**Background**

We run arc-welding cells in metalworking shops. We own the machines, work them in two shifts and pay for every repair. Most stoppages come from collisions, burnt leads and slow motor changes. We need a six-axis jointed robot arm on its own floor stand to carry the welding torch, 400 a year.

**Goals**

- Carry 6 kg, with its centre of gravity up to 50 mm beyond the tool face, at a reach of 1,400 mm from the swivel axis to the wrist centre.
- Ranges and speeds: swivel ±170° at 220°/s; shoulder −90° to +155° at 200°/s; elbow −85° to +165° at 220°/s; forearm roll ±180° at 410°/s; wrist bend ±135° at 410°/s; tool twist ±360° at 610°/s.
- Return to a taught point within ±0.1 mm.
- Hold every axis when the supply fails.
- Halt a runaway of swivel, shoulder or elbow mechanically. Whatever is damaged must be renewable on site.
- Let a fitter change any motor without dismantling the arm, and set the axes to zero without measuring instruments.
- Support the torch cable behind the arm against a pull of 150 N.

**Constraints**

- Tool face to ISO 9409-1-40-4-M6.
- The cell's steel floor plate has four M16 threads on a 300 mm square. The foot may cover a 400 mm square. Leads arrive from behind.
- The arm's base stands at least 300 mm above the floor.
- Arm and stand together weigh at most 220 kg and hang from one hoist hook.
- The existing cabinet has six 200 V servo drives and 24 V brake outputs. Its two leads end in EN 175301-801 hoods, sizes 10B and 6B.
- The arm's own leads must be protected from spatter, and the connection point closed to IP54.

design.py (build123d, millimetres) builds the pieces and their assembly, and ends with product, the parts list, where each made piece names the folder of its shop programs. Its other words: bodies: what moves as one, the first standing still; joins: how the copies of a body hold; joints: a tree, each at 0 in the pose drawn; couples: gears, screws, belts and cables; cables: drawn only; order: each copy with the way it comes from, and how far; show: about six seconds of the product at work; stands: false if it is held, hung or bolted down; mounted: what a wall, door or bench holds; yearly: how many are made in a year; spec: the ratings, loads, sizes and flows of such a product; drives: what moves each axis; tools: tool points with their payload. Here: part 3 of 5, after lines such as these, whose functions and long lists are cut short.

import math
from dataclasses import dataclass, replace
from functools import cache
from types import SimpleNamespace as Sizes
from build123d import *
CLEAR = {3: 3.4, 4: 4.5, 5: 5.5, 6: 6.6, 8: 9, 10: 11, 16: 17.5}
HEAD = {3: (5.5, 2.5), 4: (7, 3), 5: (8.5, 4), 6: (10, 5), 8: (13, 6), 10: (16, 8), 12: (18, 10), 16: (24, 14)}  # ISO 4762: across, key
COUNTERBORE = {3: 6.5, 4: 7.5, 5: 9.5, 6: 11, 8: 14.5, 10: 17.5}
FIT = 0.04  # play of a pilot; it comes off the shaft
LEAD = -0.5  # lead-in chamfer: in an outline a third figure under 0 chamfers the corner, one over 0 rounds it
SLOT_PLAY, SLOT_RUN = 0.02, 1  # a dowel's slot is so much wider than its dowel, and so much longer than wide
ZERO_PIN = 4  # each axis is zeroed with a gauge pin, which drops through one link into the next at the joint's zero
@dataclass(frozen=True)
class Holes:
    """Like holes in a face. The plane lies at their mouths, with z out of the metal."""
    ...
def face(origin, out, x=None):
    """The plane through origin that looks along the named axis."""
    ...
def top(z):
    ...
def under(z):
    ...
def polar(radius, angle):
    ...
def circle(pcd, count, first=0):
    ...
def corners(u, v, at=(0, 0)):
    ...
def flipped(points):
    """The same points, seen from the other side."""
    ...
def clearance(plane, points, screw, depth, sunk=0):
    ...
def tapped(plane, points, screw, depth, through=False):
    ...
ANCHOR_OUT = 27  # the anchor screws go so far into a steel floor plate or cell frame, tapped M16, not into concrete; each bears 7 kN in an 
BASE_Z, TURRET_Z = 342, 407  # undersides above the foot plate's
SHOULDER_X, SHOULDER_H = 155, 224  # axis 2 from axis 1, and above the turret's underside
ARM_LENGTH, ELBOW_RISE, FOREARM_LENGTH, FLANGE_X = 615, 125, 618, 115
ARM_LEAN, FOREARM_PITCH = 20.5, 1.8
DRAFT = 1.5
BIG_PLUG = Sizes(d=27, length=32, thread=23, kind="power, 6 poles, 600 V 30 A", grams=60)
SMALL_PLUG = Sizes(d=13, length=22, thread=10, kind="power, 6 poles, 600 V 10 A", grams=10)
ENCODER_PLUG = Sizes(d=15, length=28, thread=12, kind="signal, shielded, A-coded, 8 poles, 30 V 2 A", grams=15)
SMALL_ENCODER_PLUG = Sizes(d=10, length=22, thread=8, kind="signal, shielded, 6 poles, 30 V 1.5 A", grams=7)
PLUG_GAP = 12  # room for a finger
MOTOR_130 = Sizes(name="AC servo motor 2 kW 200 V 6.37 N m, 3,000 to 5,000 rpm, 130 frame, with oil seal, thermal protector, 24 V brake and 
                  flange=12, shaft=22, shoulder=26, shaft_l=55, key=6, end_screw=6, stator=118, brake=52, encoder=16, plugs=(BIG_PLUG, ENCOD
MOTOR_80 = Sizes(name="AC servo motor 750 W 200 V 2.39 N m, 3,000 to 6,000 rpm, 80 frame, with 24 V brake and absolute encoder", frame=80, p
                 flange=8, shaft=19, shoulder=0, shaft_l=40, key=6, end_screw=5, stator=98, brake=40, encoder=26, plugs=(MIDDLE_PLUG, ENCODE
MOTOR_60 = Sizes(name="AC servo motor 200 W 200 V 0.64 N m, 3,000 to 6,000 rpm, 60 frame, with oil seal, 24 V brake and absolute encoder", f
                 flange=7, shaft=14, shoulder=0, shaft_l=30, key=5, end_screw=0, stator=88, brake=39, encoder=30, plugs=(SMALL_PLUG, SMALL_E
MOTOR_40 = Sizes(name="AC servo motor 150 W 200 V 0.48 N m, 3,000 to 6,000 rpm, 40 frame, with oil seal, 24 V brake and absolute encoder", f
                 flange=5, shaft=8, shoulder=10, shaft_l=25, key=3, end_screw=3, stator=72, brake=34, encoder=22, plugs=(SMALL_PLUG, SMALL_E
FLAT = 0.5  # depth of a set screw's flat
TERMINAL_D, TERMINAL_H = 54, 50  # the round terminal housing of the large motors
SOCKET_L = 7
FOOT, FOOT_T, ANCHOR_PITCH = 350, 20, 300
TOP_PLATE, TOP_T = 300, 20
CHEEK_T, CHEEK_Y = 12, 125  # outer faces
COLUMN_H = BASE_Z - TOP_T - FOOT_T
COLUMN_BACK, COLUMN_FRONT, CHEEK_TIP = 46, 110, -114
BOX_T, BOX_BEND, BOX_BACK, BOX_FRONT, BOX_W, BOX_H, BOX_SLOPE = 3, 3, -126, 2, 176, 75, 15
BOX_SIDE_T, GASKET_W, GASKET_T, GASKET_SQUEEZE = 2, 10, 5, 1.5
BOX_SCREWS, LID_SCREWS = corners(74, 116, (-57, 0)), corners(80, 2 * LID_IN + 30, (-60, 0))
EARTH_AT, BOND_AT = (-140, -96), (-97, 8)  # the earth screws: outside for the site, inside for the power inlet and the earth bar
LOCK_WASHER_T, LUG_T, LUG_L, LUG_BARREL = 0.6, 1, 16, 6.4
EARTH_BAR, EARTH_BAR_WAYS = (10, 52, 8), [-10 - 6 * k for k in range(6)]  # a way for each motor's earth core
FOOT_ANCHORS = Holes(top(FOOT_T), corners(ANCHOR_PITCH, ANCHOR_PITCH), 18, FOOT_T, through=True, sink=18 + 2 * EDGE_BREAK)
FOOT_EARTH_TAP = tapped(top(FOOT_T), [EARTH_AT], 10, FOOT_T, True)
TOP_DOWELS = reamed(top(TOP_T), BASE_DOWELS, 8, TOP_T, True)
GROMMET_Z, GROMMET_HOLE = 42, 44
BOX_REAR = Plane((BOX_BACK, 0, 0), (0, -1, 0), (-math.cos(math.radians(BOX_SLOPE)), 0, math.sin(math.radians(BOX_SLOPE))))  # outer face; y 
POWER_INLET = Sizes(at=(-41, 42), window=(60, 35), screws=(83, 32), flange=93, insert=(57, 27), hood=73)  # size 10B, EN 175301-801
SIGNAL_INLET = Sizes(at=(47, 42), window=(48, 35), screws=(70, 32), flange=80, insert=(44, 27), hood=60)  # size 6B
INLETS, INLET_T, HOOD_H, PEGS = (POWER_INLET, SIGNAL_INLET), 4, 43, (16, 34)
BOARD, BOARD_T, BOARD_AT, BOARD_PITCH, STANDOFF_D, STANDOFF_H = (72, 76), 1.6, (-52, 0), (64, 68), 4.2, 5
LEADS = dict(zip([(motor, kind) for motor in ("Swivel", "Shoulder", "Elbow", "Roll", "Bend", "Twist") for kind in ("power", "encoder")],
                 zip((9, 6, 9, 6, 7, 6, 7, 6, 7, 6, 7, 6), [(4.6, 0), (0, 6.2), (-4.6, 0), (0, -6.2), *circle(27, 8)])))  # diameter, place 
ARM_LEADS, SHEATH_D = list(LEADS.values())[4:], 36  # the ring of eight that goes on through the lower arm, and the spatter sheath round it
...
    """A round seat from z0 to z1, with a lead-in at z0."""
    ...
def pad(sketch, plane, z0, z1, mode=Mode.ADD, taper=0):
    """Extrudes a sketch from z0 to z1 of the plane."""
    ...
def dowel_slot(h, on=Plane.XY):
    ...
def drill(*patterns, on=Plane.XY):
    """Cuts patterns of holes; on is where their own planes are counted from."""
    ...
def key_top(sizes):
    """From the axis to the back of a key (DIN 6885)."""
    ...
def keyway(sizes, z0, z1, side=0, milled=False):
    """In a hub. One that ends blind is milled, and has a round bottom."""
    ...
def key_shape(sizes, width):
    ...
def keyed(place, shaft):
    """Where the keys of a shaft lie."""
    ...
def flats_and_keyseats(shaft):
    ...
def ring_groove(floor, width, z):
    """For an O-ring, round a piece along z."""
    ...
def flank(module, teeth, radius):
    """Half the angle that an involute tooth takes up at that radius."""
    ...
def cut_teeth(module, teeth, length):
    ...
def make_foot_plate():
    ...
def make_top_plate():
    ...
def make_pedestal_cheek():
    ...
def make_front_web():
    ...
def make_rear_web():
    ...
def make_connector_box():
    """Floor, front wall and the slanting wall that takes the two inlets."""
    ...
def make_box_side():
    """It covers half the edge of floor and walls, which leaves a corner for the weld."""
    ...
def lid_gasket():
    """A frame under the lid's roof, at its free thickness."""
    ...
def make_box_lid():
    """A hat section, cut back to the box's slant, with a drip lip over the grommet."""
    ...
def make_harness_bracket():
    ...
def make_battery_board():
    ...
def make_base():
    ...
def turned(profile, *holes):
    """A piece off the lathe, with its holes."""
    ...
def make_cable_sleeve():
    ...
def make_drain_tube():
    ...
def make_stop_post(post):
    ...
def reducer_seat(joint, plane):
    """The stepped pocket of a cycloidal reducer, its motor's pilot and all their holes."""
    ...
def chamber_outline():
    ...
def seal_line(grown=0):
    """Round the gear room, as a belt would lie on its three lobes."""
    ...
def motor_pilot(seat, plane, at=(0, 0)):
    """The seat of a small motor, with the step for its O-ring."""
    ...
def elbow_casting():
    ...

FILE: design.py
def make_elbow_housing():
    with BuildPart() as elbow:
        add(elbow_casting())
        reducer_seat(ELBOW, ELBOW_FACE)
        with BuildSketch(FOLD_CUT_AT):
            with Locations((sum(FOLD_CUT) / 2, 0)):
                SlotCenterToCenter(FOLD_CUT[1] - FOLD_CUT[0], FOLD_CUT_W)
        extrude(amount=-FOLD_CUT_DEPTH, mode=Mode.SUBTRACT)
        pad(chamber_outline(), CASE_FRONT, 0, CASE_X[0] + CASE_WALL - CASE_X[1], Mode.SUBTRACT)
        pad(seal_line(SEAL_GROOVE[0] / 2) - seal_line(-SEAL_GROOVE[0] / 2), CASE_FRONT, 0, -SEAL_GROOVE[1], Mode.SUBTRACT)
        for _, at, seat, passage in WRIST_MOTORS:
            bore(passage, 0, -CASE_WALL, CASE_REAR, flipped([at])[0])
            motor_pilot(seat, CASE_REAR, flipped([at])[0])
        drill(*CASE_MOTOR_TAPS, CASE_TAPS, CASE_DOWELS, ELBOW_PORT, CASE_PORT, CASE_EYE_TAP)
    return elbow.part


@cache
def roll_housing_casting():
    with BuildPart() as housing:
        turn([(0, 0), (HOUSING_D, 0), (HOUSING_D - 2, HOUSING_L - 8, 6), (HOUSING_D - 16, HOUSING_L, 4), (0, HOUSING_L)], Plane((0, HOUSING_LIFT, 0)))
        turn([(0, HOUSING_L - 1), (NECK_D + 8, HOUSING_L - 1), (NECK_D + 8, HOUSING_L), (NECK_D + 1, HOUSING_L, 3), (NECK_D, NECK_L), (0, NECK_L)])
        turn(HOUSING_LOBE, Plane((*ROLL_MOTOR_AT, 0)))
    return housing.part


def housing_notch():
    """The lowest screw's counterbore lies on the rim, and is milled open."""
    with BuildSketch() as notch:
        with Locations((ROLL_POINTS[4][0], ROLL_POINTS[4][1] - COUNTERBORE[6] / 2)):
            SlotCenterToCenter(COUNTERBORE[6], COUNTERBORE[6], rotation=90)
    return notch.sketch


def make_roll_housing():
    with BuildPart() as housing:
        add(roll_housing_casting())
        bore(ROLL.case, NECK_L, HOUSING_SEAT, lead=1)
        bore(HOUSING_BORE, 0, HOUSING_SEAT)
        bore(HOUSING_RECESS, 0, HOUSING_RECESS_L)
        dowel_slot(HOUSING_SLOT)
        drill(HOUSING_HOLES, HOUSING_DOWEL, HOUSING_CASE_HOLES, HOUSING_ZERO)
        pad(housing_notch(), top(HOUSING_L), 0, -HOUSING_HOLES.seat[1], Mode.SUBTRACT)
    return housing.part


def make_roll_gear():
    with BuildPart() as gear:
        turn(ROLL_GEAR_PROFILE)
        cut_teeth(ROLL_MODULE, ROLL_TEETH, ROLL_GEAR_L)
        keyway(ROLL_KEY, 0, ROLL_GEAR_L, 180)
        drill(ROLL_GEAR_TAP)
    return gear.part


def make_roll_pinion():
    with BuildPart() as pinion:
        turn(ROLL_PINION_PROFILE)
        cut_teeth(ROLL_MODULE, ROLL_PINION_TEETH, ROLL_PINION_L)
        keyway(MOTOR_60, 0, ROLL_PINION_L)
        drill(ROLL_PINION_TAP)
    return pinion.part


def make_bend_gear():
    with BuildPart() as gear:
        turn(BEND_GEAR_PROFILE)
        cut_teeth(ROLL_MODULE, BEND_TEETH, BEND_GEAR_L)
        keyway(SHORT_KEY, BEND_GEAR_L - HUB_KEYWAY, BEND_GEAR_L, 180, milled=True)
        drill(BEND_GEAR_TAP)
    return gear.part


def make_bend_pinion():
    with BuildPart() as pinion:
        turn(BEND_PINION_PROFILE)
        cut_teeth(ROLL_MODULE, BEND_PINION_TEETH, BEND_PINION_L)
        keyway(MOTOR_40, 0, BEND_PINION_L)
    return pinion.part


def make_centring_ring():
    return turned(CENTRING_PROFILE)


def make_motor_mount():
    """Sets the twist motor back, to make room for its coupling."""
    with BuildPart() as mount:
        with BuildSketch():
            RectangleRounded(MOTOR_40.frame, MOTOR_40.frame, 3)
        extrude(amount=MOUNT_L)
        rod(MOTOR_40.pilot - FIT, MOUNT_L, MOUNT_L + MOTOR_40.pilot_h)
        bore(MOUNT_BORE, 0, MOUNT_L + MOTOR_40.pilot_h)
        motor_pilot(MOTOR_40.pilot, under(0))
        drill(MOUNT_HOLES, MOUNT_KEYHOLE)
    return mount.part


# ================================================================ forearm
def make_forearm_collar():
    with BuildPart() as collar:
        turn(COLLAR_PROFILE)
        dowel_slot(COLLAR_REDUCER_SLOT)
        dowel_slot(COLLAR_TUBE_SLOT)
        drill(COLLAR_REDUCER_TAPS, COLLAR_TAPS, COLLAR_ZERO)
    return collar.part


def make_forearm_tube():
    return turned(TUBE_PROFILE, TUBE_HOLES, TUBE_TAPS, TUBE_DOWEL, TUBE_ROOT_DOWEL, TUBE_ZERO)

def make_bearing_ring():
    return turned(BEARING_RING_PROFILE)


def shaft(profile, sizes):
    with BuildPart() as piece:
        turn(profile)
        flats_and_keyseats(sizes)
    return piece.part


def make_bend_shaft():
    return shaft(BEND_SHAFT_PROFILE, BEND_SHAFT)


def make_twist_shaft():
    return shaft(TWIST_SHAFT_PROFILE, TWIST_SHAFT)


def cross_shaft_profile(sizes, d=SHAFT_D):
    return [(0, 0), (d, 0, LEAD - (d - SHAFT_D) / 2), (d, sizes.length, LEAD - (d - SHAFT_D) / 2), (0, sizes.length)]


def make_short_cross_shaft():
    return shaft(cross_shaft_profile(SHORT_SHAFT), SHORT_SHAFT)


def make_long_cross_shaft():
    return shaft(cross_shaft_profile(LONG_SHAFT), LONG_SHAFT)


def groove_flank():
    """A belt groove on +x: where its rounded tip leaves the rim, and where that runs into its round bottom."""
    bottom, tip, apart = PULLEY_D / 2 - GROOVE_DEPTH + GROOVE_R, PULLEY_D / 2 - GROOVE_TIP, GROOVE_R + GROOVE_TIP
    angle = math.degrees(math.acos((bottom ** 2 + tip ** 2 - apart ** 2) / (2 * bottom * tip)))
    u, v = polar(tip, angle)
    return polar(PULLEY_D / 2, angle), (bottom + (u - bottom) * GROOVE_R / apart, v * GROOVE_R / apart)


def belt_groove():
    rim, waist = groove_flank()
    with BuildSketch() as shape:
        with BuildLine():
            ThreePointArc(waist, (PULLEY_D / 2 - GROOVE_DEPTH, 0), flipped([waist])[0])
            RadiusArc(rim, waist, GROOVE_TIP)
            RadiusArc(*flipped([waist, rim]), GROOVE_TIP)
            Polyline(rim, (PULLEY_FLANGE / 2, rim[1]), (PULLEY_FLANGE / 2, -rim[1]), flipped([rim])[0])
        make_face()
    return shape.sketch


def pulley(profile, tap, *key):
    with BuildPart() as wheel:
        turn(profile)
        with BuildSketch(top(PULLEY_HUB)):
            with PolarLocations(0, PULLEY_TEETH):
                add(belt_groove())
        extrude(amount=PULLEY_L - PULLEY_HUB, mode=Mode.SUBTRACT)
        keyway(*key)
        drill(tap)
    return wheel.part


def make_pulley():
    return pulley(PULLEY_PROFILE, PULLEY_TAP, KEY, -1, PULLEY_L, 180)


def make_hollow_pulley():
    return pulley(HOLLOW_PULLEY_PROFILE, HOLLOW_PULLEY_TAP, SHORT_KEY, 0, PULLEY_KEYWAY, 180, True)


def make_belt_guide():
    return turned(GUIDE_PROFILE)


def make_long_belt_guide():
    return turned(LONG_GUIDE_PROFILE)


def make_spacer():
    return turned(SPACER_PROFILE)


def make_eccentric():
    return turned(ECCENTRIC_PROFILE, ECCENTRIC_HOLE, TOMMY_HOLE)


def make_idler_post():
    return turned(IDLER_POST_PROFILE)


# ================================================================ wrist
def with_round_end(points, radius):
    """An outline that ends in a half circle about axis 5."""
    with BuildSketch() as shape:
        add(outline(points))
        with BuildSketch(mode=Mode.PRIVATE) as end:
            Circle(radius)
            Rectangle(radius, 2 * radius, align=(Align.MIN, Align.CENTER), mode=Mode.INTERSECT)
        add(end.sketch)
    return shape.sketch


FAR_SIDE = face((0, 0, 0), "+Y")


@cache
def wrist_body():
    with BuildPart() as body:
        for x, near, half, corner in WRIST_SECTIONS:
            with BuildSketch(Plane.YZ.offset(x)):
                add(outline([(-near, WRIST_TAPER - half, corner - WRIST_TAPER), (CHEEK_IN, -half), (CHEEK_IN, half), (-near, half - WRIST_TAPER, corner - WRIST_TAPER)]))
        loft(ruled=True)
        split(bisect_by=Plane((WRIST_FRONT, CHEEK_IN, 0), z_dir=(*polar(1, -DRAFT), 0)), keep=Keep.BOTTOM)
        for side in (1, -1):
            relief = outline([(x, side * z, *corner) for x, z, *corner in WRIST_RELIEF])
            extrude(FAR_SIDE.offset(CHEEK_IN).location * relief, 2 * CHEEK_IN + 10, (*polar(1, -90 - DRAFT), 0), mode=Mode.SUBTRACT)
    return body.part


def belt_room():
    return with_round_end(BELT_ROOM, BELT_ROOM_R)


def cartridge_room():
    return outline([*BELT_ROOM[:2], (-88, -31, 10), (-88, 31, 10), *BELT_ROOM[-2:]])


def make_wrist_housing():
    with BuildPart() as wrist:
        add(wrist_body())
        pad(with_round_end(CHEEK_SHAPE, WRIST_H / 2), FAR_SIDE, CHEEK_IN, CHEEK_RIM)
        turn([(0, 0), (TUBE_PILOT - FIT, 0), (TUBE_PILOT - FIT, WRIST_SPIGOT, LEAD), (0, WRIST_SPIGOT)], WRIST_BACK)
        bore(GEAR_ROOM_D, WRIST_SPIGOT, GEAR_ROOM_FLOOR, WRIST_BACK)
        bore(SLIP_688, GEAR_ROOM_FLOOR, GEAR_ROOM_FLOOR - END_SEAT, WRIST_BACK, lead=1)
        bore(BEARINGS["688"][1] - 0.2, GEAR_ROOM_FLOOR, GEAR_ROOM_FLOOR - END_SEAT - SHIM_T, WRIST_BACK)
        pad(belt_room(), FAR_SIDE, CHEEK_WALL, CHEEK_RIM, Mode.SUBTRACT)
        pad(cartridge_room(), FAR_SIDE, CHEEK_FLOOR, CHEEK_WALL, Mode.SUBTRACT)
        for x in BEND_X, TWIST_X:
            bore(CARTRIDGE_D, CHEEK_FLOOR, 0, FAR_SIDE, (x, 0), lead=0.5)
        bore(BEND.case, CHEEK_IN, BEND.case_y[1], FAR_SIDE, lead=0.5)
        bore(PULLEY_WAY, BEND.case_y[1], CHEEK_WALL, FAR_SIDE)
        dowel_slot(WRIST_SLOT)
        drill(WRIST_HOLES, CHEEK_EAR_TAPS, CHEEK_CASE_HOLES, CHEEK_IDLER_TAPS, CHEEK_COVER_TAPS, CHEEK_ZERO, WRIST_PORT, *WRIST_OUTLET)
    return wrist.part


def cover_room():
    with BuildSketch() as room:
        add(belt_room())
        offset(amount=-1)
    return room.sketch


def make_wrist_cover():
    with BuildPart() as cover:
        pad(with_round_end(CHEEK_SHAPE, WRIST_H / 2), Plane.XY, 0, COVER_H)
        fillet(cover.edges().group_by(Axis.Z)[-1], COVER_EDGE)
        pad(cover_room(), Plane.XY, 0, COVER_H - COVER_T, Mode.SUBTRACT)
        drill(COVER_HOLES, COVER_ZERO)
    return cover.part


def make_bearing_cartridge():
    with BuildPart() as cartridge:
        turn(CARTRIDGE_PROFILE)
        ring_groove(*BORE_GROOVE, BORE_RING_Z[0])
        Box(EAR_W, 2 * EAR_D, 4 * CARTRIDGE_L, mode=Mode.INTERSECT)
        drill(CARTRIDGE_HOLES)
    return cartridge.part


def make_cartridge_shim():
    with BuildPart() as shim:
        with BuildSketch():
            Circle(EAR_D / 2)
            Rectangle(EAR_W + 1, EAR_D, mode=Mode.INTERSECT)
            Circle(CARTRIDGE_D / 2 + 0.2, mode=Mode.SUBTRACT)
            with Locations(*EAR_POINTS):
                Circle(CLEAR[4] / 2, mode=Mode.SUBTRACT)
        extrude(amount=SHIM_T)
    return shim.part


def make_bearing_bush():
    with BuildPart() as bush:
        turn(BUSH_PROFILE)
        ring_groove(*BORE_GROOVE, BORE_RING_Z[1])
        drill(BUSH_HOLES)
    return bush.part


def make_bush_shim():
    with BuildPart() as shim:
        with BuildSketch():
            Circle(BUSH_COLLAR / 2)
            Circle(CARTRIDGE_D / 2 + 0.2, mode=Mode.SUBTRACT)
            with Locations(*BUSH_POINTS):
                Circle(CLEAR[3] / 2, mode=Mode.SUBTRACT)
        extrude(amount=SHIM_T)
    return shim.part


def make_end_shim():
    with BuildPart() as shim:
        with BuildSketch():
            Circle(END_SHIM[1] / 2)
            Circle(END_SHIM[0] / 2, mode=Mode.SUBTRACT)
        extrude(amount=SHIM_T)
    return shim.part


@cache
def tilt_casting():
    with BuildPart() as tilt:
        pad(outline(TILT_OUTLINE), FAR_SIDE, TILT_W / 2, -TILT_W / 2, taper=1.1)
        fillet(tilt.edges().group_by(Axis.Y)[0], 3)
    return tilt.part


def make_tilting_body():
    with BuildPart() as tilt:
        add(tilt_casting())
        split(bisect_by=Plane.YZ.offset(TILT_X[1]), keep=Keep.BOTTOM)
        x = TILT_X[1]
        for d, floor in TILT_BORES:
            bore(d, x, floor, Plane.YZ, lead=0.5 if x == TILT_X[1] else 0)
            x = floor
        bore(BEND.output, TILT_W / 2, BEND.out_y, FAR_SIDE, lead=0.5)
        bore(BUSH_COLLAR + 1, BEND.out_y, BUSH_FLOOR, FAR_SIDE)
        bore(CARTRIDGE_D, BUSH_FLOOR, 8, FAR_SIDE, lead=0.5)
        drill(TILT_HOLES, TILT_TAPS, TILT_BUSH_TAPS, TILT_DOWEL, TILT_ZERO, TILT_PORT, *TILT_OUTLET)
    return tilt.part


def make_wrist_nose():
    return turned(NOSE_PROFILE, NOSE_HOLES, NOSE_ZERO)


def make_tool_flange():
    return turned(FLANGE_PROFILE, FLANGE_TAPS, FLANGE_DOWEL, FLANGE_HOLES, FLANGE_KEY_HOLE, FLANGE_ZERO)


# ================================================================ standard parts
def hex_socket(key, z, depth):
    with BuildSketch() as socket:
        RegularPolygon(key / 2, 6, major_radius=False)
    pad(socket.sketch, Plane.XY, z, z - depth, Mode.SUBTRACT)


@cache
def cap_screw(d, length):
    with BuildPart() as screw:
        turn([(0, -length), (d, -length, -0.1 * d), (d, 0), (HEAD[d][0], 0), (HEAD[d][0], d, -0.08 * d), (0, d)])
        hex_socket(HEAD[d][1], d, 0.55 * d)
    return screw.part


@cache
def countersunk_screw(d, length):
    with BuildPart() as screw:
        turn([(0, -length), (d, -length, -0.1 * d), (d, -0.62 * d), (2.24 * d, 0), (0, 0)])
        hex_socket(0.625 * d, 0, 0.45 * d)
    return screw.part


@cache
def set_screw(d, length):
    with BuildPart() as screw:
        turn([(0, -length), (d, -length, -0.12 * d), (d, 0), (0, 0)])
        hex_socket(d / 2, 0, 0.4 * length)
    return screw.part


@cache
def ring(inside, outside, height):
    return turned([(inside, 0), (outside, 0), (outside, height), (inside, height)])


@cache
def dowel(d, length):
    return turned([(0, 0), (d, 0, -0.1 * d), (d, length, -0.1 * d), (0, length)])


def diamond_pin():
    """Its shank is a press fit (p6), and its collar lies shut in under the reducer. Its head has two lands on x; it is set with y toward the pilot, so that it only clocks the piece."""
    p = DIAMOND_PIN
    shank, head, tip = p.d + p.grip, p.d - SLOT_PLAY, p.collar_t + p.head_l
    with BuildPart() as pin:
        turn([(0, -p.shank_l), (shank, -p.shank_l, LEAD), (shank, 0), (p.collar, 0), (p.collar, p.collar_t), (head, p.collar_t), (head, tip, LEAD), (0, tip)])
        with BuildSketch(top(tip)):
            Circle(p.collar)
            Polygon((0.75 * p.d, 0), (0, 0.4 * p.d), (-0.75 * p.d, 0), (0, -0.4 * p.d), mode=Mode.SUBTRACT)
        extrude(amount=-p.head_l, mode=Mode.SUBTRACT)
    return pin.part


@cache
def nut(d, across, height):
    with BuildPart() as piece:
        with BuildSketch():
            RegularPolygon(across / 2, 6, major_radius=False)
            Circle(d / 2, mode=Mode.SUBTRACT)
        extrude(amount=height)
    return piece.part


@cache
def grease_plug():
    with BuildPart() as plug:
        turn([(0, -8), (10, -8, LEAD), (10, 0), (14, 0), (14, 3, LEAD), (0, 3)])
        hex_socket(5, 3, 5)
    return plug.part


@cache
def o_ring(inside, cord):
    with BuildPart() as seal:
        Torus((inside + cord) / 2, cord / 2)
    return seal.part


@cache
def lip_seal(shaft_d, outside, width):
    """Its lip is drawn 0.15 into the shaft."""
    t = min((outside - shaft_d) / 10, 1)
    return turned([(shaft_d + t, 0), (outside, 0), (outside, width), (outside - 3 * t, width), (outside - 3 * t, 1.5 * t), (shaft_d + 3.5 * t, 1.5 * t), (shaft_d + 3 * t, width - t),
                   (shaft_d + t, width - t), (shaft_d - 0.3, width - 2 * t), (shaft_d - 0.3, width - 2.5 * t), (shaft_d + t, width - 3.5 * t)])


def case_o_ring():
    line = seal_line().wire()
    with BuildPart() as seal:
        with BuildSketch(Plane(line @ 0, z_dir=line % 0)):
            Circle(SEAL_CORD / 2)
        sweep(path=line)
    return seal.part


def parallel_key(sizes):
    with BuildPart() as key:
        pad(key_shape(sizes, sizes.key - 0.02), Plane.XY, 0, sizes.key)
    return key.part


def ball_track(size, grown=0):
    """The room that the balls sweep."""
    inside, outside, width, _ = BEARINGS[size]
    with BuildPart() as track:
        with Locations((0, 0, width / 2)):
            Torus((inside + outside) / 4, 0.14 * (outside - inside) + grown)
    return track.part


@cache
def inner_ring(size):
    inside, _, width, land = BEARINGS[size]
    with BuildPart() as race:
        add(ring(inside, land, width))
        add(ball_track(size, 0.03), mode=Mode.SUBTRACT)
    return race.part


@cache
def outer_ring(size):
    """With its balls and seals."""
    inside, outside, width, land = BEARINGS[size]
    rim = outside - land + inside
    with BuildPart() as race:
        turn([(land + 0.1, 0.3), (rim, 0.3), (rim, 0), (outside, 0, -0.3), (outside, width, -0.3), (rim, width), (rim, width - 0.3), (land + 0.1, width - 0.3)])
        add(ball_track(size))
    return race.part


def belt_line(centres, radius, idler):
    """Round two pulleys of that radius, and under the idler."""
    at, under_r = Vector(idler, IDLER_V), PULLEY_D / 2 + BELT_T + IDLER_D / 2 - radius
    rear_way, front_way = (span.normalized().rotate(Axis.Z, side * math.degrees(math.acos((radius + under_r) / span.length))) for span, side in ((at, 1), (at - Vector(centres, 0), -1)))
    rear, front = rear_way * radius, Vector(centres, 0) + front_way * radius
    with BuildSketch() as shape:
        with BuildLine():
            Line(rear, at - rear_way * under_r)
            ThreePointArc(at - rear_way * under_r, at - Vector(0, under_r), at - front_way * under_r)
            Line(at - front_way * under_r, front)
            ThreePointArc(front, (centres + radius, 0), (centres, -radius))
            Line((centres, -radius), (0, -radius))
            ThreePointArc((0, -radius), (-radius, 0), rear)
        make_face()
    return shape.sketch


def belt(centres, idler):
    """The back of a toothed belt, from a pulley at the origin to one on +x."""
    with BuildPart() as loop:
        pad(belt_line(centres, PULLEY_D / 2 + BELT_T, idler), Plane.XY, 0, BELT_W)
        pad(belt_line(centres, PULLEY_D / 2, idler), Plane.XY, 0, BELT_W, Mode.SUBTRACT)
    return loop.part


def coupling():
    with BuildPart() as piece:
        turn(COUPLING_PROFILE)
        keyway(KEY, 0, COUPLING_L, 180)
        drill(COUPLING_TAPS)
    return piece.part


# ================================================================ mitre gears: the apex is the origin, the hub lies along +z, and a tooth and the set screw on +x
MITRE_CONE = MITRE_MODULE * MITRE_TEETH / math.sqrt(2)
MITRE_TAP = tapped(face((10, 0, MITRE_SCREW), "+X"), [(0, 0)], 3, 7, True)
HOLLOW_MITRE_TAP = tapped(face((HUB_D / 2, 0, HOLLOW_MITRE_SCREW), "+X"), [(0, 0)], 3, 6, True)


def mitre_flank(height):
    """A point of a gap's side on the back cone, so many modules over the pitch line: its height and half the gap's width."""
    teeth, radius = MITRE_TEETH * math.sqrt(2), MITRE_CONE + MITRE_MODULE * height
    u, v = polar(radius, 180 / teeth - flank(MITRE_MODULE, teeth, radius) + 0.1)
    return u - MITRE_CONE, v


def back_cone(share):
    """Across the gap on +x, at that share of the way from the apex to the heel."""
    return Plane((share * MITRE_CONE / math.sqrt(2), 0, share * MITRE_CONE / math.sqrt(2)), (1, 0, -1), (1, 0, 1))


def mitre_gap():
    """The room between two teeth, on +x: a cone from the apex through the involutes of the back cone."""
    with BuildPart() as gap:
        for share in (0.55, 1.2):
            with BuildSketch(back_cone(share)):
                points = [(share * u, share * v) for u, v in map(mitre_flank, (-1.25, -0.8, -0.4, 0, 0.5, 1.1))]
                with BuildLine():
                    Spline(*points)
                    Line(points[-1], flipped(points)[-1])
                    Spline(*flipped(points))
                    Line(points[0], flipped(points)[0])
                make_face()
        loft(ruled=True)
    return gap.part


def mitre_profile(hollow):
    pitch_r, tip, root = MITRE_MODULE * MITRE_TEETH / 2, MITRE_MODULE / math.sqrt(2), 1.6 * MITRE_MODULE / math.sqrt(2)
    toe = 1 - MITRE_FACE / MITRE_CONE
    rim = [(2 * toe * (pitch_r - tip), MITRE_FRONT), (2 * toe * (pitch_r + tip), toe * (pitch_r - tip)), (2 * (pitch_r + tip), pitch_r - tip)]
    if hollow:
        _, seal, deep = TWIST_SEALS[1]
        return rim + [(HUB_D, pitch_r), (HUB_D, HOLLOW_MITRE_BACK, LEAD), (20, HOLLOW_MITRE_BACK, LEAD), (20, HOLLOW_MITRE_FLOOR), (seal, HOLLOW_MITRE_FLOOR, -0.3),
                      (seal, HOLLOW_MITRE_FLOOR - deep), (TWIST_BAR_D + 1, HOLLOW_MITRE_FLOOR - deep), (TWIST_BAR_D + 1, MITRE_FRONT)]
    return rim + [(2 * (pitch_r - root), pitch_r + root), (20, pitch_r + root), (20, MITRE_BACK - 1), (RING_FACE, MITRE_BACK - 1), (RING_FACE, MITRE_BACK), (SHAFT_D, MITRE_BACK), (SHAFT_D, MITRE_FRONT)]


def mitre(hollow, tap, *key):
    with BuildPart() as gear:
        turn(mitre_profile(hollow))
        with PolarLocations(0, MITRE_TEETH, 180 / MITRE_TEETH):
            add(mitre_gap(), mode=Mode.SUBTRACT)
        keyway(*key)
        drill(tap)
    return gear.part


def stock_mitre_gear():
    return mitre(False, MITRE_TAP, KEY, MITRE_FRONT, MITRE_BACK, 180)


def make_hollow_mitre_gear():
    """It sits on the bend shaft's end and lets the twist shaft through, as no stock gear does."""
    return mitre(True, HOLLOW_MITRE_TAP, SHORT_KEY, HOLLOW_MITRE_BACK - HUB_KEYWAY, HOLLOW_MITRE_BACK, 180, True)


# ================================================================ servo motors: stator, rotor, brake, encoder and terminal are one bought unit
def motor_section(m):
    """Square, with its corners taken off beside the screws."""
    with BuildSketch() as shape:
        Rectangle(m.frame, m.frame)
        Rectangle(*[m.pcd - HEAD[m.screw][0] - 1.5] * 2, rotation=45, mode=Mode.INTERSECT)
    return shape.sketch


def motor_stator(m):
    with BuildPart() as stator:
        with BuildSketch():
            RectangleRounded(m.frame, m.frame, m.frame / 16)
        extrude(amount=-m.flange)
        pad(motor_section(m), Plane.XY, -m.flange, -m.stator)
        turn([(0, 0), (m.pilot - FIT, 0), (m.pilot - FIT, m.pilot_h, LEAD), (0, m.pilot_h)])
        bore(m.shaft + 0.1, m.pilot_h, -m.stator)
        bore(m.frame / 2 + 1, -m.frame / 5, m.frame / 8 - m.stator)
        if m is MOTOR_130:
            turn([(m.pilot - 3.2, 1.6), (m.pilot, 1.6), (m.pilot, 4.4), (m.pilot - 3.2, 4.4)], mode=Mode.SUBTRACT)
        drill(clearance(top(0), circle(m.pcd, 4, 45), m.screw, m.flange))
    return stator.part


def motor_brake(m):
    with BuildPart() as brake:
        pad(motor_section(m), Plane.XY, -m.stator, -m.stator - m.brake)
        bore(m.shaft + 1, -m.stator, -m.stator - m.brake)
        bore(0.7 * m.frame, -m.stator - 5, -m.stator - 10)
    return brake.part


def motor_encoder(m):
    back = -m.stator - m.brake
    with BuildPart() as encoder:
        pad(motor_section(m), Plane.XY, back, back - m.encoder)
        chamfer(encoder.edges().group_by(Axis.Z)[0], m.frame / 22)
        bore(0.7 * m.frame, back, back - m.encoder + 4)
    return encoder.part


def rotor_tap(m):
    return tapped(top(m.shaft_l), [(0, 0)], m.end_screw, min(4 * m.end_screw, 20))


def motor_rotor(m):
    back = -m.stator - m.brake
    with BuildPart() as rotor:
        rod(m.shaft, m.shaft_l, back - 6)
        rod(m.frame / 2, -m.frame / 5 - 0.1, m.frame / 8 - m.stator + 0.1)  # magnets
        rod(0.65 * m.frame, -m.stator - 5.2, -m.stator - 9.8)  # brake disc
        rod(0.6 * m.frame, back - 6, back - 7)  # code disc
        if m.shoulder:
            rod(m.shoulder, m.pilot_h + 0.1, m.pilot_h + 1)
        with Locations((m.shaft / 4, 0, m.shaft_l - 2)):
            Box(key_top(m) - m.shaft / 4, m.key - 0.02, m.shaft_l - 10, align=(Align.MIN, Align.CENTER, Align.MAX))
        if m.end_screw:
            drill(rotor_tap(m))
    return rotor.part


def terminal_width(m):
    return sum(plug.d for plug in m.plugs) + PLUG_GAP


def sockets(m):
    """The mouths of a terminal's power and encoder sockets, which look along its +x."""
    x, z = (TERMINAL_D / 2 + 2, 28) if m is MOTOR_130 else (10, m.plugs[0].d / 2 + 1.5)
    return [face((x, side * (terminal_width(m) - plug.d) / 2, z), "+X") for side, plug in zip((1, -1), m.plugs)]


def motor_terminal(m):
    with BuildPart() as terminal:
        if m is MOTOR_130:
            turn([(0, 0), (TERMINAL_D, 0), (TERMINAL_D, TERMINAL_H, 4), (0, TERMINAL_H)])
            with Locations((0, 0, 28)):
                Box(TERMINAL_D / 2 + 2, terminal_width(m) + 2, m.plugs[0].d + 1, align=(Align.MIN, Align.CENTER, Align.CENTER))
        else:
            Box(20, terminal_width(m), m.plugs[0].d + 2, align=(Align.CENTER, Align.CENTER, Align.MIN))
        for plug, mouth in zip(m.plugs, sockets(m)):
            rod(plug.thread, 0, SOCKET_L, mouth)
    return terminal.part


def motor_plug(plug):
    return turned([(plug.thread, 0), (plug.d, 0), (plug.d, 0.4 * plug.length, LEAD), (plug.d - 2, 0.4 * plug.length), (plug.d - 2, plug.length, -1.5), (0, plug.length), (0, SOCKET_L + 1), (plug.thread, SOCKET_L + 1)])


# ================================================================ reducers: case, output and input are one bought unit, whose teeth aren't drawn
SWIVEL_CASE_TAPS = tapped(top(SWIVEL.flange_z[1]), STEP_POINTS + TOWER_POINTS, 10, SWIVEL.flange_z[1] - SWIVEL.flange_z[0], True)
SWIVEL_CARRIER_TAPS = tapped(under(0), flipped(SWIVEL_CARRIER_POINTS), 10, 22)
SWIVEL_INPUT_TAPS = tapped(top(SWIVEL.input_top), SWIVEL_INPUT_POINTS, 6, 8, True)
SWIVEL_RING_Z = SWIVEL.flange_z[1] + 10


def groove(d, z, cord):
    """For an O-ring in a spigot of diameter d, from its lower flank to its upper one."""
    return [(d - FIT, z - 0.7 * cord), (d - 1.6 * cord, z - 0.7 * cord), (d - 1.6 * cord, z + 0.7 * cord), (d - FIT, z + 0.7 * cord)]


def swivel_case():
    s, (z0, z1) = SWIVEL, SWIVEL.flange_z
    return turned([(s.carrier + 0.1, 6), (s.spigot, 6), (s.spigot, z0), (s.flange, z0), (s.flange, z1), (s.spigot - FIT, z1), *groove(s.spigot, SWIVEL_RING_Z, 3), (s.spigot - FIT, s.length - 2, LEAD),
                   (s.carrier + 0.1, s.length - 2), (s.carrier + 0.1, 48.1), (164.1, 48.1), (164.1, 19.9), (s.carrier + 0.1, 19.9)],
                  SWIVEL_CASE_TAPS, Holes(top(z1), [DOWEL_POINT], 8, 12))


def swivel_carrier():
    s = SWIVEL
    return turned([(s.hollow, 0), (60, 0), (60, 2.4), (68.4, 2.4), (68.4, 0), (s.carrier - FIT, 0, LEAD), (s.carrier - FIT, 20), (164, 20), (164, 48), (s.carrier - FIT, 48), (s.carrier - FIT, s.length),
                   (s.input + 0.1, s.length), (s.input + 0.1, 45.9), (s.hollow, 45.9)], SWIVEL_CARRIER_TAPS)


def swivel_input():
    s = SWIVEL
    return turned([(s.hollow, 46), (s.input, 46), (s.input, s.length + 1), (92, s.length + 1), (92, s.input_top), (s.pilot - FIT, s.input_top), (s.pilot - FIT, s.input_top + 3, LEAD), (s.hollow, s.input_top + 3)],
                  SWIVEL_INPUT_TAPS)


def output_taps(j):
    return tapped(top(j.out_z), j.hub_points, j.hub_screw[0], 24)


def cycloidal_case(j):
    z0, z1 = j.flange_z
    return turned([(j.output + 0.1, j.rear), (j.spigot - FIT, j.rear, LEAD), *groove(j.spigot, z0 - 8, 3), (j.spigot - FIT, z0), (j.flange, z0), (j.flange, z1), (j.spigot, z1), (j.spigot, -2), (j.output + 0.1, -2),
                   (j.output + 0.1, -15.9), (j.output + 8.1, -15.9), (j.output + 8.1, j.rear + 13.9), (j.output + 0.1, j.rear + 13.9)], clearance(top(z1), j.case_points, j.case_screw[0], z1 - z0))


def cycloidal_output(j):
    seal = j.input + 2
    return turned([(j.input + 0.1, j.rear + 2), (j.output - FIT, j.rear + 2), (j.output - FIT, j.rear + 14), (j.output + 8, j.rear + 14), (j.output + 8, -16), (j.output - FIT, -16), (j.output - FIT, j.out_z, LEAD),
                   (seal + 5.6, j.out_z), (seal + 5.6, j.out_z - 1.6), (seal, j.out_z - 1.6), (seal, j.out_z), (j.input + 0.1, j.out_z)], output_taps(j), Holes(top(j.out_z), j.dowel_at, j.dowel, 8))


def end_screw_seat(j):
    return j.motor_z + j.motor.shaft_l + j.end_screw[1] - 16


def cycloidal_input(j):
    m, z0, tip = j.motor, j.motor_z + j.motor.pilot_h + 1, j.motor_z + j.motor.shaft_l
    with BuildPart() as gear:
        turn([(m.shaft, z0), (j.input, z0, -1), (j.input, -6, -1), (12, -6), (12, end_screw_seat(j)), (CLEAR[m.end_screw], end_screw_seat(j)), (CLEAR[m.end_screw], tip), (m.shaft, tip)])
        keyway(m, z0, tip)
    return gear.part


ROLL_CASE_TAPS, ROLL_OUT_HOLES = tapped(under(ROLL.case_x[0]), ROLL.case_points, 4, 11), clearance(under(ROLL.case_x[1]), ROLL.out_points, 4, COLLAR_SKIRT)
BEND_CASE_TAPS, BEND_OUT_TAPS = tapped(top(BEND.case_y[1]), BEND.case_points, 3, 7.5), tapped(under(BEND.out_y), BEND.out_points, 4, 10)

TWIST_OUT_TAPS = tapped(top(TWIST.out_x), TWIST.out_points, 4, 10)


def roll_case():
    r, (x0, x1) = ROLL, ROLL.case_x
    return turned([(r.input + 0.1, r.boss_x), (r.boss, r.boss_x, -1), (r.boss, x0), (r.case - FIT, x0, LEAD), *groove(r.case, ROLL_RING_X, 2), (r.case - FIT, x1 - 0.1), (78, x1 - 0.1), (78, r.bearing_x - 3),
                   (86, r.bearing_x - 3), (86, r.bearing_x + 3), (r.input + 0.1, r.bearing_x + 3)], ROLL_CASE_TAPS)


def roll_output():
    r, x1, seal = ROLL, ROLL.case_x[1], ROLL_FACE_RING
    return turned([(78.1, x1), (r.output - FIT, x1), (r.output - FIT, r.out_x, LEAD), (seal + 5.6, r.out_x), (seal + 5.6, r.out_x - 1.6), (seal, r.out_x - 1.6), (seal, r.out_x), (r.hollow, r.out_x),
                   (r.hollow, r.bearing_x + 3.1), (86.1, r.bearing_x + 3.1), (86.1, r.bearing_x - 3.1), (78.1, r.bearing_x - 3.1)], ROLL_OUT_HOLES, Holes(top(r.out_x), r.dowel + r.zero, ZERO_PIN, COLLAR_SKIRT, through=True))


def roll_input():
    r, shoulder, end = ROLL, ROLL.input_x + ROLL_GEAR_L, ROLL.bearing_x + 3
    return shaft([(r.hollow, r.input_x), (r.seat, r.input_x, LEAD), (r.seat, shoulder), (r.input, shoulder), (r.input, end), (r.hollow, end)], ROLL_INPUT)


def bend_case():
    b, (y0, y1) = BEND, BEND.case_y
    return turned([(50.1, y0), (b.case - FIT, y0), (b.case - FIT, y1, LEAD), (b.input + 0.1, y1), (b.input + 0.1, y1 - 4), (50.1, y1 - 4)], BEND_CASE_TAPS)


def bend_output():
    b, (y0, y1) = BEND, BEND.case_y
    return turned([(b.hollow, b.out_y), (b.output - FIT, b.out_y, LEAD), (b.output - FIT, y0 - 0.1), (50, y0 - 0.1), (50, y1 - 4.1), (b.input + 0.1, y1 - 4.1), (b.input + 0.1, 41.9), (b.hollow, 41.9)],
                  BEND_OUT_TAPS, Holes(under(b.out_y), flipped(b.dowel), 4, 7))


def bend_input():
    b, end = BEND, INNER_PULLEY_Y + PULLEY_L - 6
    with BuildPart() as generator:
        turn([(b.hollow, 42), (b.input, 42), (b.input, end, LEAD), (b.hollow, end)])
        flats_and_keyseats(BEND_INPUT)
    return generator.part


def twist_case():
    t, (x0, x1) = TWIST, TWIST.case_x
    return turned([(14.1, t.rear), (t.spigot, t.rear), (t.spigot, x0), (t.case - FIT, x0, LEAD), (t.case - FIT, x1), (t.output + 0.1, x1), (t.output + 0.1, 55.9), (14.1, 55.9)], clearance(top(x1), t.case_points, 3, x1 - x0))


def twist_output():
    t = TWIST
    return turned([(0, 56), (t.output, 56), (t.output, t.out_x), (10, t.out_x), (10, t.out_x - 3), (0, t.out_x - 3)], TWIST_OUT_TAPS, Holes(top(t.out_x), t.dowel, 4, 7))


def twist_input():
    with BuildPart() as generator:
        turn([(0, MITRE_FRONT), (SHAFT_D, MITRE_FRONT, LEAD), (SHAFT_D, MITRE_BACK + SHIM_T), (14, MITRE_BACK + SHIM_T), (14, 55.9), (0, 55.9)])
        flats_and_keyseats(TWIST_INPUT)
    return generator.part


# ================================================================ inlets and cable fittings
def inlet_holes(size):
    return clearance(top(INLET_T), corners(*size.screws), 4, INLET_T)


def pegs(size, z):
    rod(4, -size.hood / 2 - 3, size.hood / 2 + 3, Plane.YZ, (0, z))


def inlet(size):
    """A bulkhead housing with its insert."""
    with BuildPart() as housing:
        with BuildSketch():
            RectangleRounded(size.flange, HOOD_H, 4)
        extrude(amount=INLET_T)
        with BuildSketch():
            RectangleRounded(size.hood, HOOD_H - 3, 8)
        extrude(amount=24)
        with BuildSketch():
            RectangleRounded(*size.insert, 2)
        extrude(amount=30)
        pegs(size, PEGS[0])
        drill(inlet_holes(size))
    return housing.part


def ring_terminal():
    with BuildPart() as lug:
        with BuildSketch():
            Circle(5)
            Rectangle(3, LUG_L, align=(Align.CENTER, Align.MIN))
            Circle(5.3 / 2, mode=Mode.SUBTRACT)
        extrude(amount=LUG_T)
        rod(LUG_BARREL, LUG_L / 2, LUG_L, face((0, 0, LUG_BARREL / 2), "+Y"))
    return lug.part


def earth_bar():
    with BuildPart() as bar:
        with Locations((0, 6, 0)):
            Box(*EARTH_BAR, align=(Align.CENTER, Align.MAX, Align.MIN))
        bore(5.3, 0, EARTH_BAR[2])
        drill(Holes(top(EARTH_BAR[2]), [(0, v) for v in EARTH_BAR_WAYS], 3, 5))
    return bar.part


def hood(size):
    with BuildPart() as plug:
        with BuildSketch(top(24)):
            RectangleRounded(size.hood, HOOD_H, 5)
        extrude(amount=82)
        chamfer(plug.edges().group_by(Axis.Z)[-1], 2)
        pegs(size, PEGS[1])
        with BuildSketch(top(24)):
            RectangleRounded(*size.insert, 2)
        extrude(amount=7, mode=Mode.SUBTRACT)
        bore(18, 106, 96)
    return plug.part


def locking_lever(size):
    """A stirrup that grips housing and hood, and draws their pegs together."""
    with BuildPart() as lever:
        with BuildSketch(top(PEGS[0] - 6)):
            with Locations((0, -6)):
                Rectangle(size.hood + 3, HOOD_H / 2 + 7.5, align=(Align.CENTER, Align.MIN))
                Rectangle(size.hood, HOOD_H / 2 + 6, align=(Align.CENTER, Align.MIN), mode=Mode.SUBTRACT)
        extrude(amount=PEGS[1] - PEGS[0] + 12)
        with BuildSketch(Plane.YZ):
            with Locations(*[(-5, z) for z in PEGS]):
                SlotCenterToCenter(10, 4)
        extrude(amount=size.hood, both=True, mode=Mode.SUBTRACT)
    return lever.part


def port_grommet():
    """Split, with a hole that grips each of the eight leads; it lies in the slanting wall of the lower arm."""
    with BuildPart() as plug:
        with BuildSketch():
            SlotOverall(ARM_PORT[0] + 1, ARM_PORT[1] + 1)
            for d, at in ARM_LEADS:
                with Locations(at):
                    Circle((d - GRIP) / 2, mode=Mode.SUBTRACT)
        extrude(amount=20, both=True)
        for z, keep in ((1.5, Keep.BOTTOM), (-ARM_WALL - 1.5, Keep.TOP)):
            split(bisect_by=Plane(Pos(0, 0, z) * Rot(0, -PORT_SLOPE, 0)), keep=keep)
    return plug.part


def grommet():
    """Split, with a hole that grips each lead."""
    return turned([(0, -BOX_T - 2), (GROMMET_HOLE + 6, -BOX_T - 2, 1), (GROMMET_HOLE + 6, -BOX_T), (GROMMET_HOLE, -BOX_T), (GROMMET_HOLE, 0), (GROMMET_HOLE + 6, 0), (GROMMET_HOLE + 6, 2, 1), (0, 2)],
                  *[Holes(top(2), [at], d - GRIP, BOX_T + 4, through=True) for d, at in LEADS.values()])


AT_SOLE = Pos(0, 0, ANCHOR_OUT)
AT_FOOT, AT_TOP, AT_BASE, AT_TURRET = (AT_SOLE * Pos(0, 0, z) for z in (FOOT_T, BASE_Z - TOP_T, BASE_Z, TURRET_Z))
AT_SWIVEL = AT_BASE * Pos(0, 0, SWIVEL.seat_z)
AT_INPUT = AT_SWIVEL * Rot(0, 0, SWIVEL_MOTOR_ANGLE)
AT_GEAR = AT_INPUT * Pos(0, 0, SWIVEL.input_top)
AT_ARM = AT_TURRET * Pos(SHOULDER_X, 0, SHOULDER_H) * Rot(0, -90 - ARM_LEAN, 0)
AT_ELBOW = Pos((AT_ARM * Pos(ARM_LENGTH, 0, 0)).position) * Rot(0, -FOREARM_PITCH, 0)
AT_WRIST = AT_ELBOW * Pos(FOREARM_LENGTH, 0, ELBOW_RISE)
SHOULDER.at, ELBOW.at = AT_TURRET * SHOULDER_FACE.location, AT_ELBOW * ELBOW_FACE.location
SHOULDER.hub_at, ELBOW.hub_at = (AT_ARM * plane.location for _, plane in ARM_HUBS)
FLIP = Rot(180, 0, 0)


def along(x, at=(0, 0), turn=0):
    """On the forearm, x from the elbow, with z forward."""
    return AT_ELBOW * face((x, 0, ELBOW_RISE), "+X").location * Pos(*at) * Rot(0, 0, turn)


def ahead(x, turn=0):
    """The same, x from the wrist centre."""
    return along(FOREARM_LENGTH + x, turn=turn)


def across(x, y, turn=0):
    """In the wrist, with z toward the far side."""
    return AT_WRIST * FAR_SIDE.location * Pos(x, 0, y) * Rot(0, 0, turn)


def on(place, holes, lift=0):
    return [place * p for p in holes.places(lift)]


def grub(place, tap, shaft_d, length):
    """Set screws, each with its tip on the flat."""
    return on(place, tap, shaft_d / 2 - FLAT + length - tap.plane.origin.X)


HALF_TOOTH = 180 / MITRE_TEETH
MOTORS = {  # size, place, the rotor's turn, the terminal's turn
    "Swivel": (MOTOR_130, AT_TURRET * face((*SWIVEL_MOTOR_AT, DECK), "-Z", (-1, 0, 0)).location, 180 - SWIVEL_MOTOR_ANGLE, 0),
    "Shoulder": (MOTOR_130, SHOULDER.at * Pos(0, 0, SHOULDER.motor_z) * Rot(0, 0, -90), 0, 180),
    "Elbow": (MOTOR_80, ELBOW.at * Pos(0, 0, ELBOW.motor_z) * Rot(0, 0, -90), 0, 0),
    "Roll": (MOTOR_60, along(CASE_X[0], ROLL_MOTOR_AT), ROLL_MOTOR_ANGLE + 180 / ROLL_PINION_TEETH, 90),
    "Bend": (MOTOR_40, along(CASE_X[0], BEND_MOTOR_AT, 90), (BEND_MOTOR_ANGLE * (BEND_TEETH + BEND_PINION_TEETH) - 180) / BEND_PINION_TEETH + 90, 90),
    "Twist": (MOTOR_40, along(CASE_X[0] - MOUNT_L, turn=90), 180, 90)}
ROTOR = {name: place * Rot(0, 0, turn) for name, (_, place, turn, _) in MOTORS.items()}
TERMINAL = {name: place * face((m.frame / 2, 0, -m.stator - (30 if m is MOTOR_130 else m.brake / 2)), "+X").location * Rot(0, 0, turn) for name, (m, place, _, turn) in MOTORS.items()}
PLUGS = {name: [TERMINAL[name] * mouth.location for mouth in sockets(m)] for name, (m, *_) in MOTORS.items()}
LARGE, SMALL = ("Swivel", "Shoulder"), ("Elbow", "Roll", "Bend", "Twist")
AT_PINION = ROTOR["Swivel"] * Pos(0, 0, MOTOR_130.shaft_l - PINION_L + 2)
AT_ROLL_PINION = ROTOR["Roll"] * Pos(0, 0, ROLL.input_x + ROLL_GEAR_W + 0.5 - CASE_X[0] - ROLL_PINION_L)
AT_ROLL_GEAR = along(ROLL.input_x, turn=ROLL_MOTOR_ANGLE)
AT_BEND_PINION, AT_BEND_GEAR = ROTOR["Bend"] * Pos(0, 0, MOTOR_40.pilot_h + 1), along(BEND_GEAR_X)
AT_COUPLING = along(COUPLING_X, turn=90)
AT_MITRES = [ahead(TWIST_X, 90), across(BEND_X, 0, HALF_TOOTH), across(TWIST_X, 0, HALF_TOOTH), across(0, 0, HALF_TOOTH), ahead(0)]
AT_HOLLOW_MITRE = ahead(BEND_X) * FLIP
AT_PULLEYS = [across(x, y, HALF_TOOTH) * FLIP for x, y in ((BEND_X, BEND_PULLEY_Y), (TWIST_X, OUTER_PULLEY_Y), (0, OUTER_PULLEY_Y))]
AT_HOLLOW_PULLEY = across(0, INNER_PULLEY_Y)
AT_BEND_SHAFT, AT_TWIST_SHAFT = along(BEND_SHAFT_X[0]), along(TWIST_SHAFT_X[0], turn=90)
AT_CROSS_SHAFTS = [across(x, MITRE_FRONT, HALF_TOOTH) for x in (BEND_X, TWIST_X, 0)]
AT_KEYS = [p for place, sizes in zip([AT_TWIST_SHAFT, *AT_CROSS_SHAFTS, ahead(0)], (TWIST_SHAFT, SHORT_SHAFT, LONG_SHAFT, LONG_SHAFT, TWIST_INPUT)) for p in keyed(place, sizes)]
AT_KEYS += keyed(along(0, turn=ROLL_MOTOR_ANGLE), ROLL_INPUT)
AT_SHORT_KEYS = keyed(AT_BEND_SHAFT, BEND_SHAFT) + keyed(across(0, 0), BEND_INPUT)
AT_IDLERS = [across(x, CHEEK_WALL + lift) * Pos(0, IDLER_V) for x, lift in zip(IDLER_X, (0, IDLER_POST_L))]
AT_CARTRIDGES, AT_BUSH = [across(x, MITRE_BACK) for x in (BEND_X, TWIST_X)], across(0, MITRE_BACK)
AT_688 = [*[across(x, y) for x in (BEND_X, TWIST_X) for y in (MITRE_BACK, CARTRIDGE_END - 5)], across(0, MITRE_BACK), across(0, GUIDE_Y - 5), AT_BEND_GEAR, ahead(TWIST_X + MITRE_BACK)]
AT_6804 = [along(REAR_6804_X), along(TUBE_END - TUBE_SEAT)]
AT_6812 = AT_TURRET * Pos(0, 0, GEAR_BEARING_Z)
AT_STOPS, AT_ELBOW_STOPS = on(SHOULDER.at, SHOULDER.stop_sockets), on(ELBOW.at, ELBOW.stop_sockets) + on(ELBOW.hub_at, FOLD_SOCKET)
AT_SWIVEL_STOP = on(AT_TURRET, TURRET_STOP_SOCKET)[0]
AT_INLETS = [AT_FOOT * BOX_REAR.location * Pos(*size.at) for size in INLETS]
AT_EARTH_BAR = AT_FOOT * Pos(*BOND_AT, BOX_T + LOCK_WASHER_T)
AT_LUG = AT_EARTH_BAR * Pos(0, 0, EARTH_BAR[2])
AT_STAY = AT_TURRET * STAY_FACE.location
AT_BRACKETS = [j.at * j.bracket_face.location for j in (SHOULDER, ELBOW)]
AT_PORTS = [AT_ARM * face((x, y, 0), "+Y").location for x, y in zip(ARM_PORTS, PORT_FACES)]
AT_GROMMETS = [AT_FOOT * face((BOX_FRONT, 0, GROMMET_Z), "+X").location,
               *[p * face((BRACKET_EYE[0], y, BRACKET_EYE[1]), out, (0, 0, 1)).location * Rot(0, 0, turn) for p, (y, out, turn) in zip(AT_BRACKETS, ((0, "+Y", 0), (-BOX_T, "-Y", 123)))]]


GREASE_PORTS = [(AT_TURRET, TURRET_PORT), (SHOULDER.hub_at, SHOULDER.hub_port), (ELBOW.hub_at, ELBOW.hub_port), (AT_ELBOW, ELBOW_PORT), (AT_WRIST, WRIST_PORT), (AT_WRIST, TILT_PORT),
                (AT_TURRET, TOWER_PORT), (AT_TURRET, BARREL_PORT), (AT_ELBOW, CASE_PORT)]
OUTLETS = [(AT_WRIST, WRIST_OUTLET[1]), (AT_WRIST, TILT_OUTLET[1])]


def motor_screws(name):
    m, place, *_ = MOTORS[name]
    return on(place, clearance(under(-m.flange), circle(m.pcd, 4, 45), m.screw, m.flange))


if __name__ == "__main__":
    cheek, post, cartridge, shim, long_shaft, guide = make_pedestal_cheek(), make_stop_post(POST), make_bearing_cartridge(), make_cartridge_shim(), make_long_cross_shaft(), make_belt_guide()
    solid_pulley, mitre_gear, key, short_key = make_pulley(), stock_mitre_gear(), parallel_key(KEY), parallel_key(SHORT_KEY)
    box_side, elbow_post = make_box_side(), make_stop_post(ELBOW_POST)
    buffer, gland, bracket, eccentric, arm_gland = ring(*POST.buffer), grommet(), make_harness_bracket(), make_eccentric(), port_grommet()
    big_terminal, small_terminal = motor_terminal(MOTOR_130), motor_terminal(MOTOR_40)
    big_plug, small_plug, encoder_plug, small_encoder_plug = motor_plug(BIG_PLUG), motor_plug(SMALL_PLUG), motor_plug(ENCODER_PLUG), motor_plug(SMALL_ENCODER_PLUG)
    large, small = ([part(m) for part in (motor_stator, motor_rotor, motor_brake, motor_encoder)] for m in (MOTOR_130, MOTOR_40))
    assembly = Compound(children=[
        AT_SOLE * make_foot_plate(),  # Foot plate-1
        *[AT_FOOT * Plane.XZ.offset(y).location * cheek for y in (CHEEK_Y - CHEEK_T, -CHEEK_Y)],  # Pedestal cheek
        AT_FOOT * Plane.YZ.location * Pos(0, COLUMN_H / 2, COLUMN_FRONT - CHEEK_T - 1) * make_front_web(),  # Front web-1
        AT_FOOT * Plane.YZ.location * Pos(0, COLUMN_H / 2, COLUMN_BACK + 1) * make_rear_web(),  # Rear web-1
        AT_TOP * make_top_plate(),  # Top plate-1
        *[p * ring(17, 30, 3) for p in on(AT_SOLE, FOOT_ANCHORS)],  # Anchor washer
        *[p * cap_screw(16, 50) for p in on(AT_SOLE, FOOT_ANCHORS, 3)],  # Anchor screw
        on(AT_SOLE, FOOT_EARTH_TAP)[0] * nut(10, 16, 8.4),  # Earth nut-1
        on(AT_SOLE, FOOT_EARTH_TAP, 24)[0] * cap_screw(10, 40),  # Earth screw-1
        AT_FOOT * make_connector_box(),  # Connector box-1
        *[AT_FOOT * Plane.XZ.offset(y).location * box_side for y in (BOX_W / 2, -BOX_W / 2 - BOX_SIDE_T)],  # Box side
        *[AT_FOOT * Pos(*p, BOX_T) * cap_screw(5, 10) for p in BOX_SCREWS + LID_SCREWS],  # Box screw
        AT_FOOT * Pos(*BOND_AT, BOX_T) * ring(5.3, 10, LOCK_WASHER_T),  # Earth lock washer-1
        AT_EARTH_BAR * earth_bar(),  # Earth bar-1
        AT_LUG * ring_terminal(),  # Earth lug-1
        AT_LUG * Pos(0, 0, LUG_T) * cap_screw(5, 20),  # Bonding screw-1
        AT_FOOT * make_box_lid(),  # Box lid-1
        AT_FOOT * lid_gasket(),  # Lid gasket-1
        *[p * gland for p in AT_GROMMETS],  # Grommet
        *[p * bracket for p in AT_BRACKETS],  # Harness bracket
        *[p * cap_screw(5, 10) for j in (SHOULDER, ELBOW) for p in on(j.at, j.bracket_taps, BOX_T)],  # Bracket screw
        *[AT_FOOT * Pos(*p) * ring(3, STANDOFF_D, BOX_T + STANDOFF_H) for p in corners(*BOARD_PITCH, BOARD_AT)],  # Standoff
        AT_FOOT * Pos(*BOARD_AT, BOX_T + STANDOFF_H) * make_battery_board(),  # Battery board-1
        *[AT_FOOT * Pos(*p, BOX_T + STANDOFF_H + BOARD_T) * cap_screw(3, 6) for p in corners(*BOARD_PITCH, BOARD_AT)],  # Board screw
        AT_INLETS[0] * inlet(POWER_INLET),  # Power inlet-1
        AT_INLETS[1] * inlet(SIGNAL_INLET),  # Signal inlet-1
        AT_INLETS[1] * hood(SIGNAL_INLET),  # Inlet hood-1
        AT_INLETS[1] * locking_lever(SIGNAL_INLET),  # Inlet lever-1
        AT_INLETS[0] * hood(POWER_INLET),  # Wide inlet hood-1
        AT_INLETS[0] * locking_lever(POWER_INLET),  # Wide inlet lever-1
        *[p * cap_screw(4, 12) for place, size in zip(AT_INLETS, INLETS) for p in on(place, inlet_holes(size))],  # Inlet screw
        *[p * FLIP * nut(4, 7, 3.2) for place, size in zip(AT_INLETS, INLETS) for p in on(place, inlet_holes(size), -INLET_T - BOX_T)],  # Inlet nut
        AT_BASE * make_base(),  # Base-1
        *[p * dowel(8, 16) for p in on(AT_TOP, TOP_DOWELS, -8) + on(AT_TURRET, TURRET_SLOT, -8) + on(SHOULDER.hub_at, SHOULDER.hub_slot, -8)],  # Dowel 8
        *[p * cap_screw(16, 35) for p in on(AT_BASE, BASE_BOLT_SEATS)],  # Base screw
        on(AT_BASE, BASE_DRAIN_TAP)[0] * FLIP * make_drain_tube(),  # Drain tube-1
        on(on(AT_BASE, BASE_DRAIN_TAP)[0] * FLIP, DRAIN_TAP)[0] * set_screw(8, 8),  # Drain plug-1
        AT_BASE * Pos(0, 0, SLEEVE_Z) * make_cable_sleeve(),  # Cable sleeve-1
        AT_BASE * Pos(0, 0, SLEEVE_Z + SLEEVE_RING_Z) * o_ring(46, 2),  # Sleeve O ring-1
        *[p * cap_screw(4, 12) for p in on(AT_BASE * Pos(0, 0, SLEEVE_Z), SLEEVE_HOLES)],  # Sleeve screw
        AT_SWIVEL_STOP * make_stop_post(SWIVEL_POST),  # Swivel stop post-1
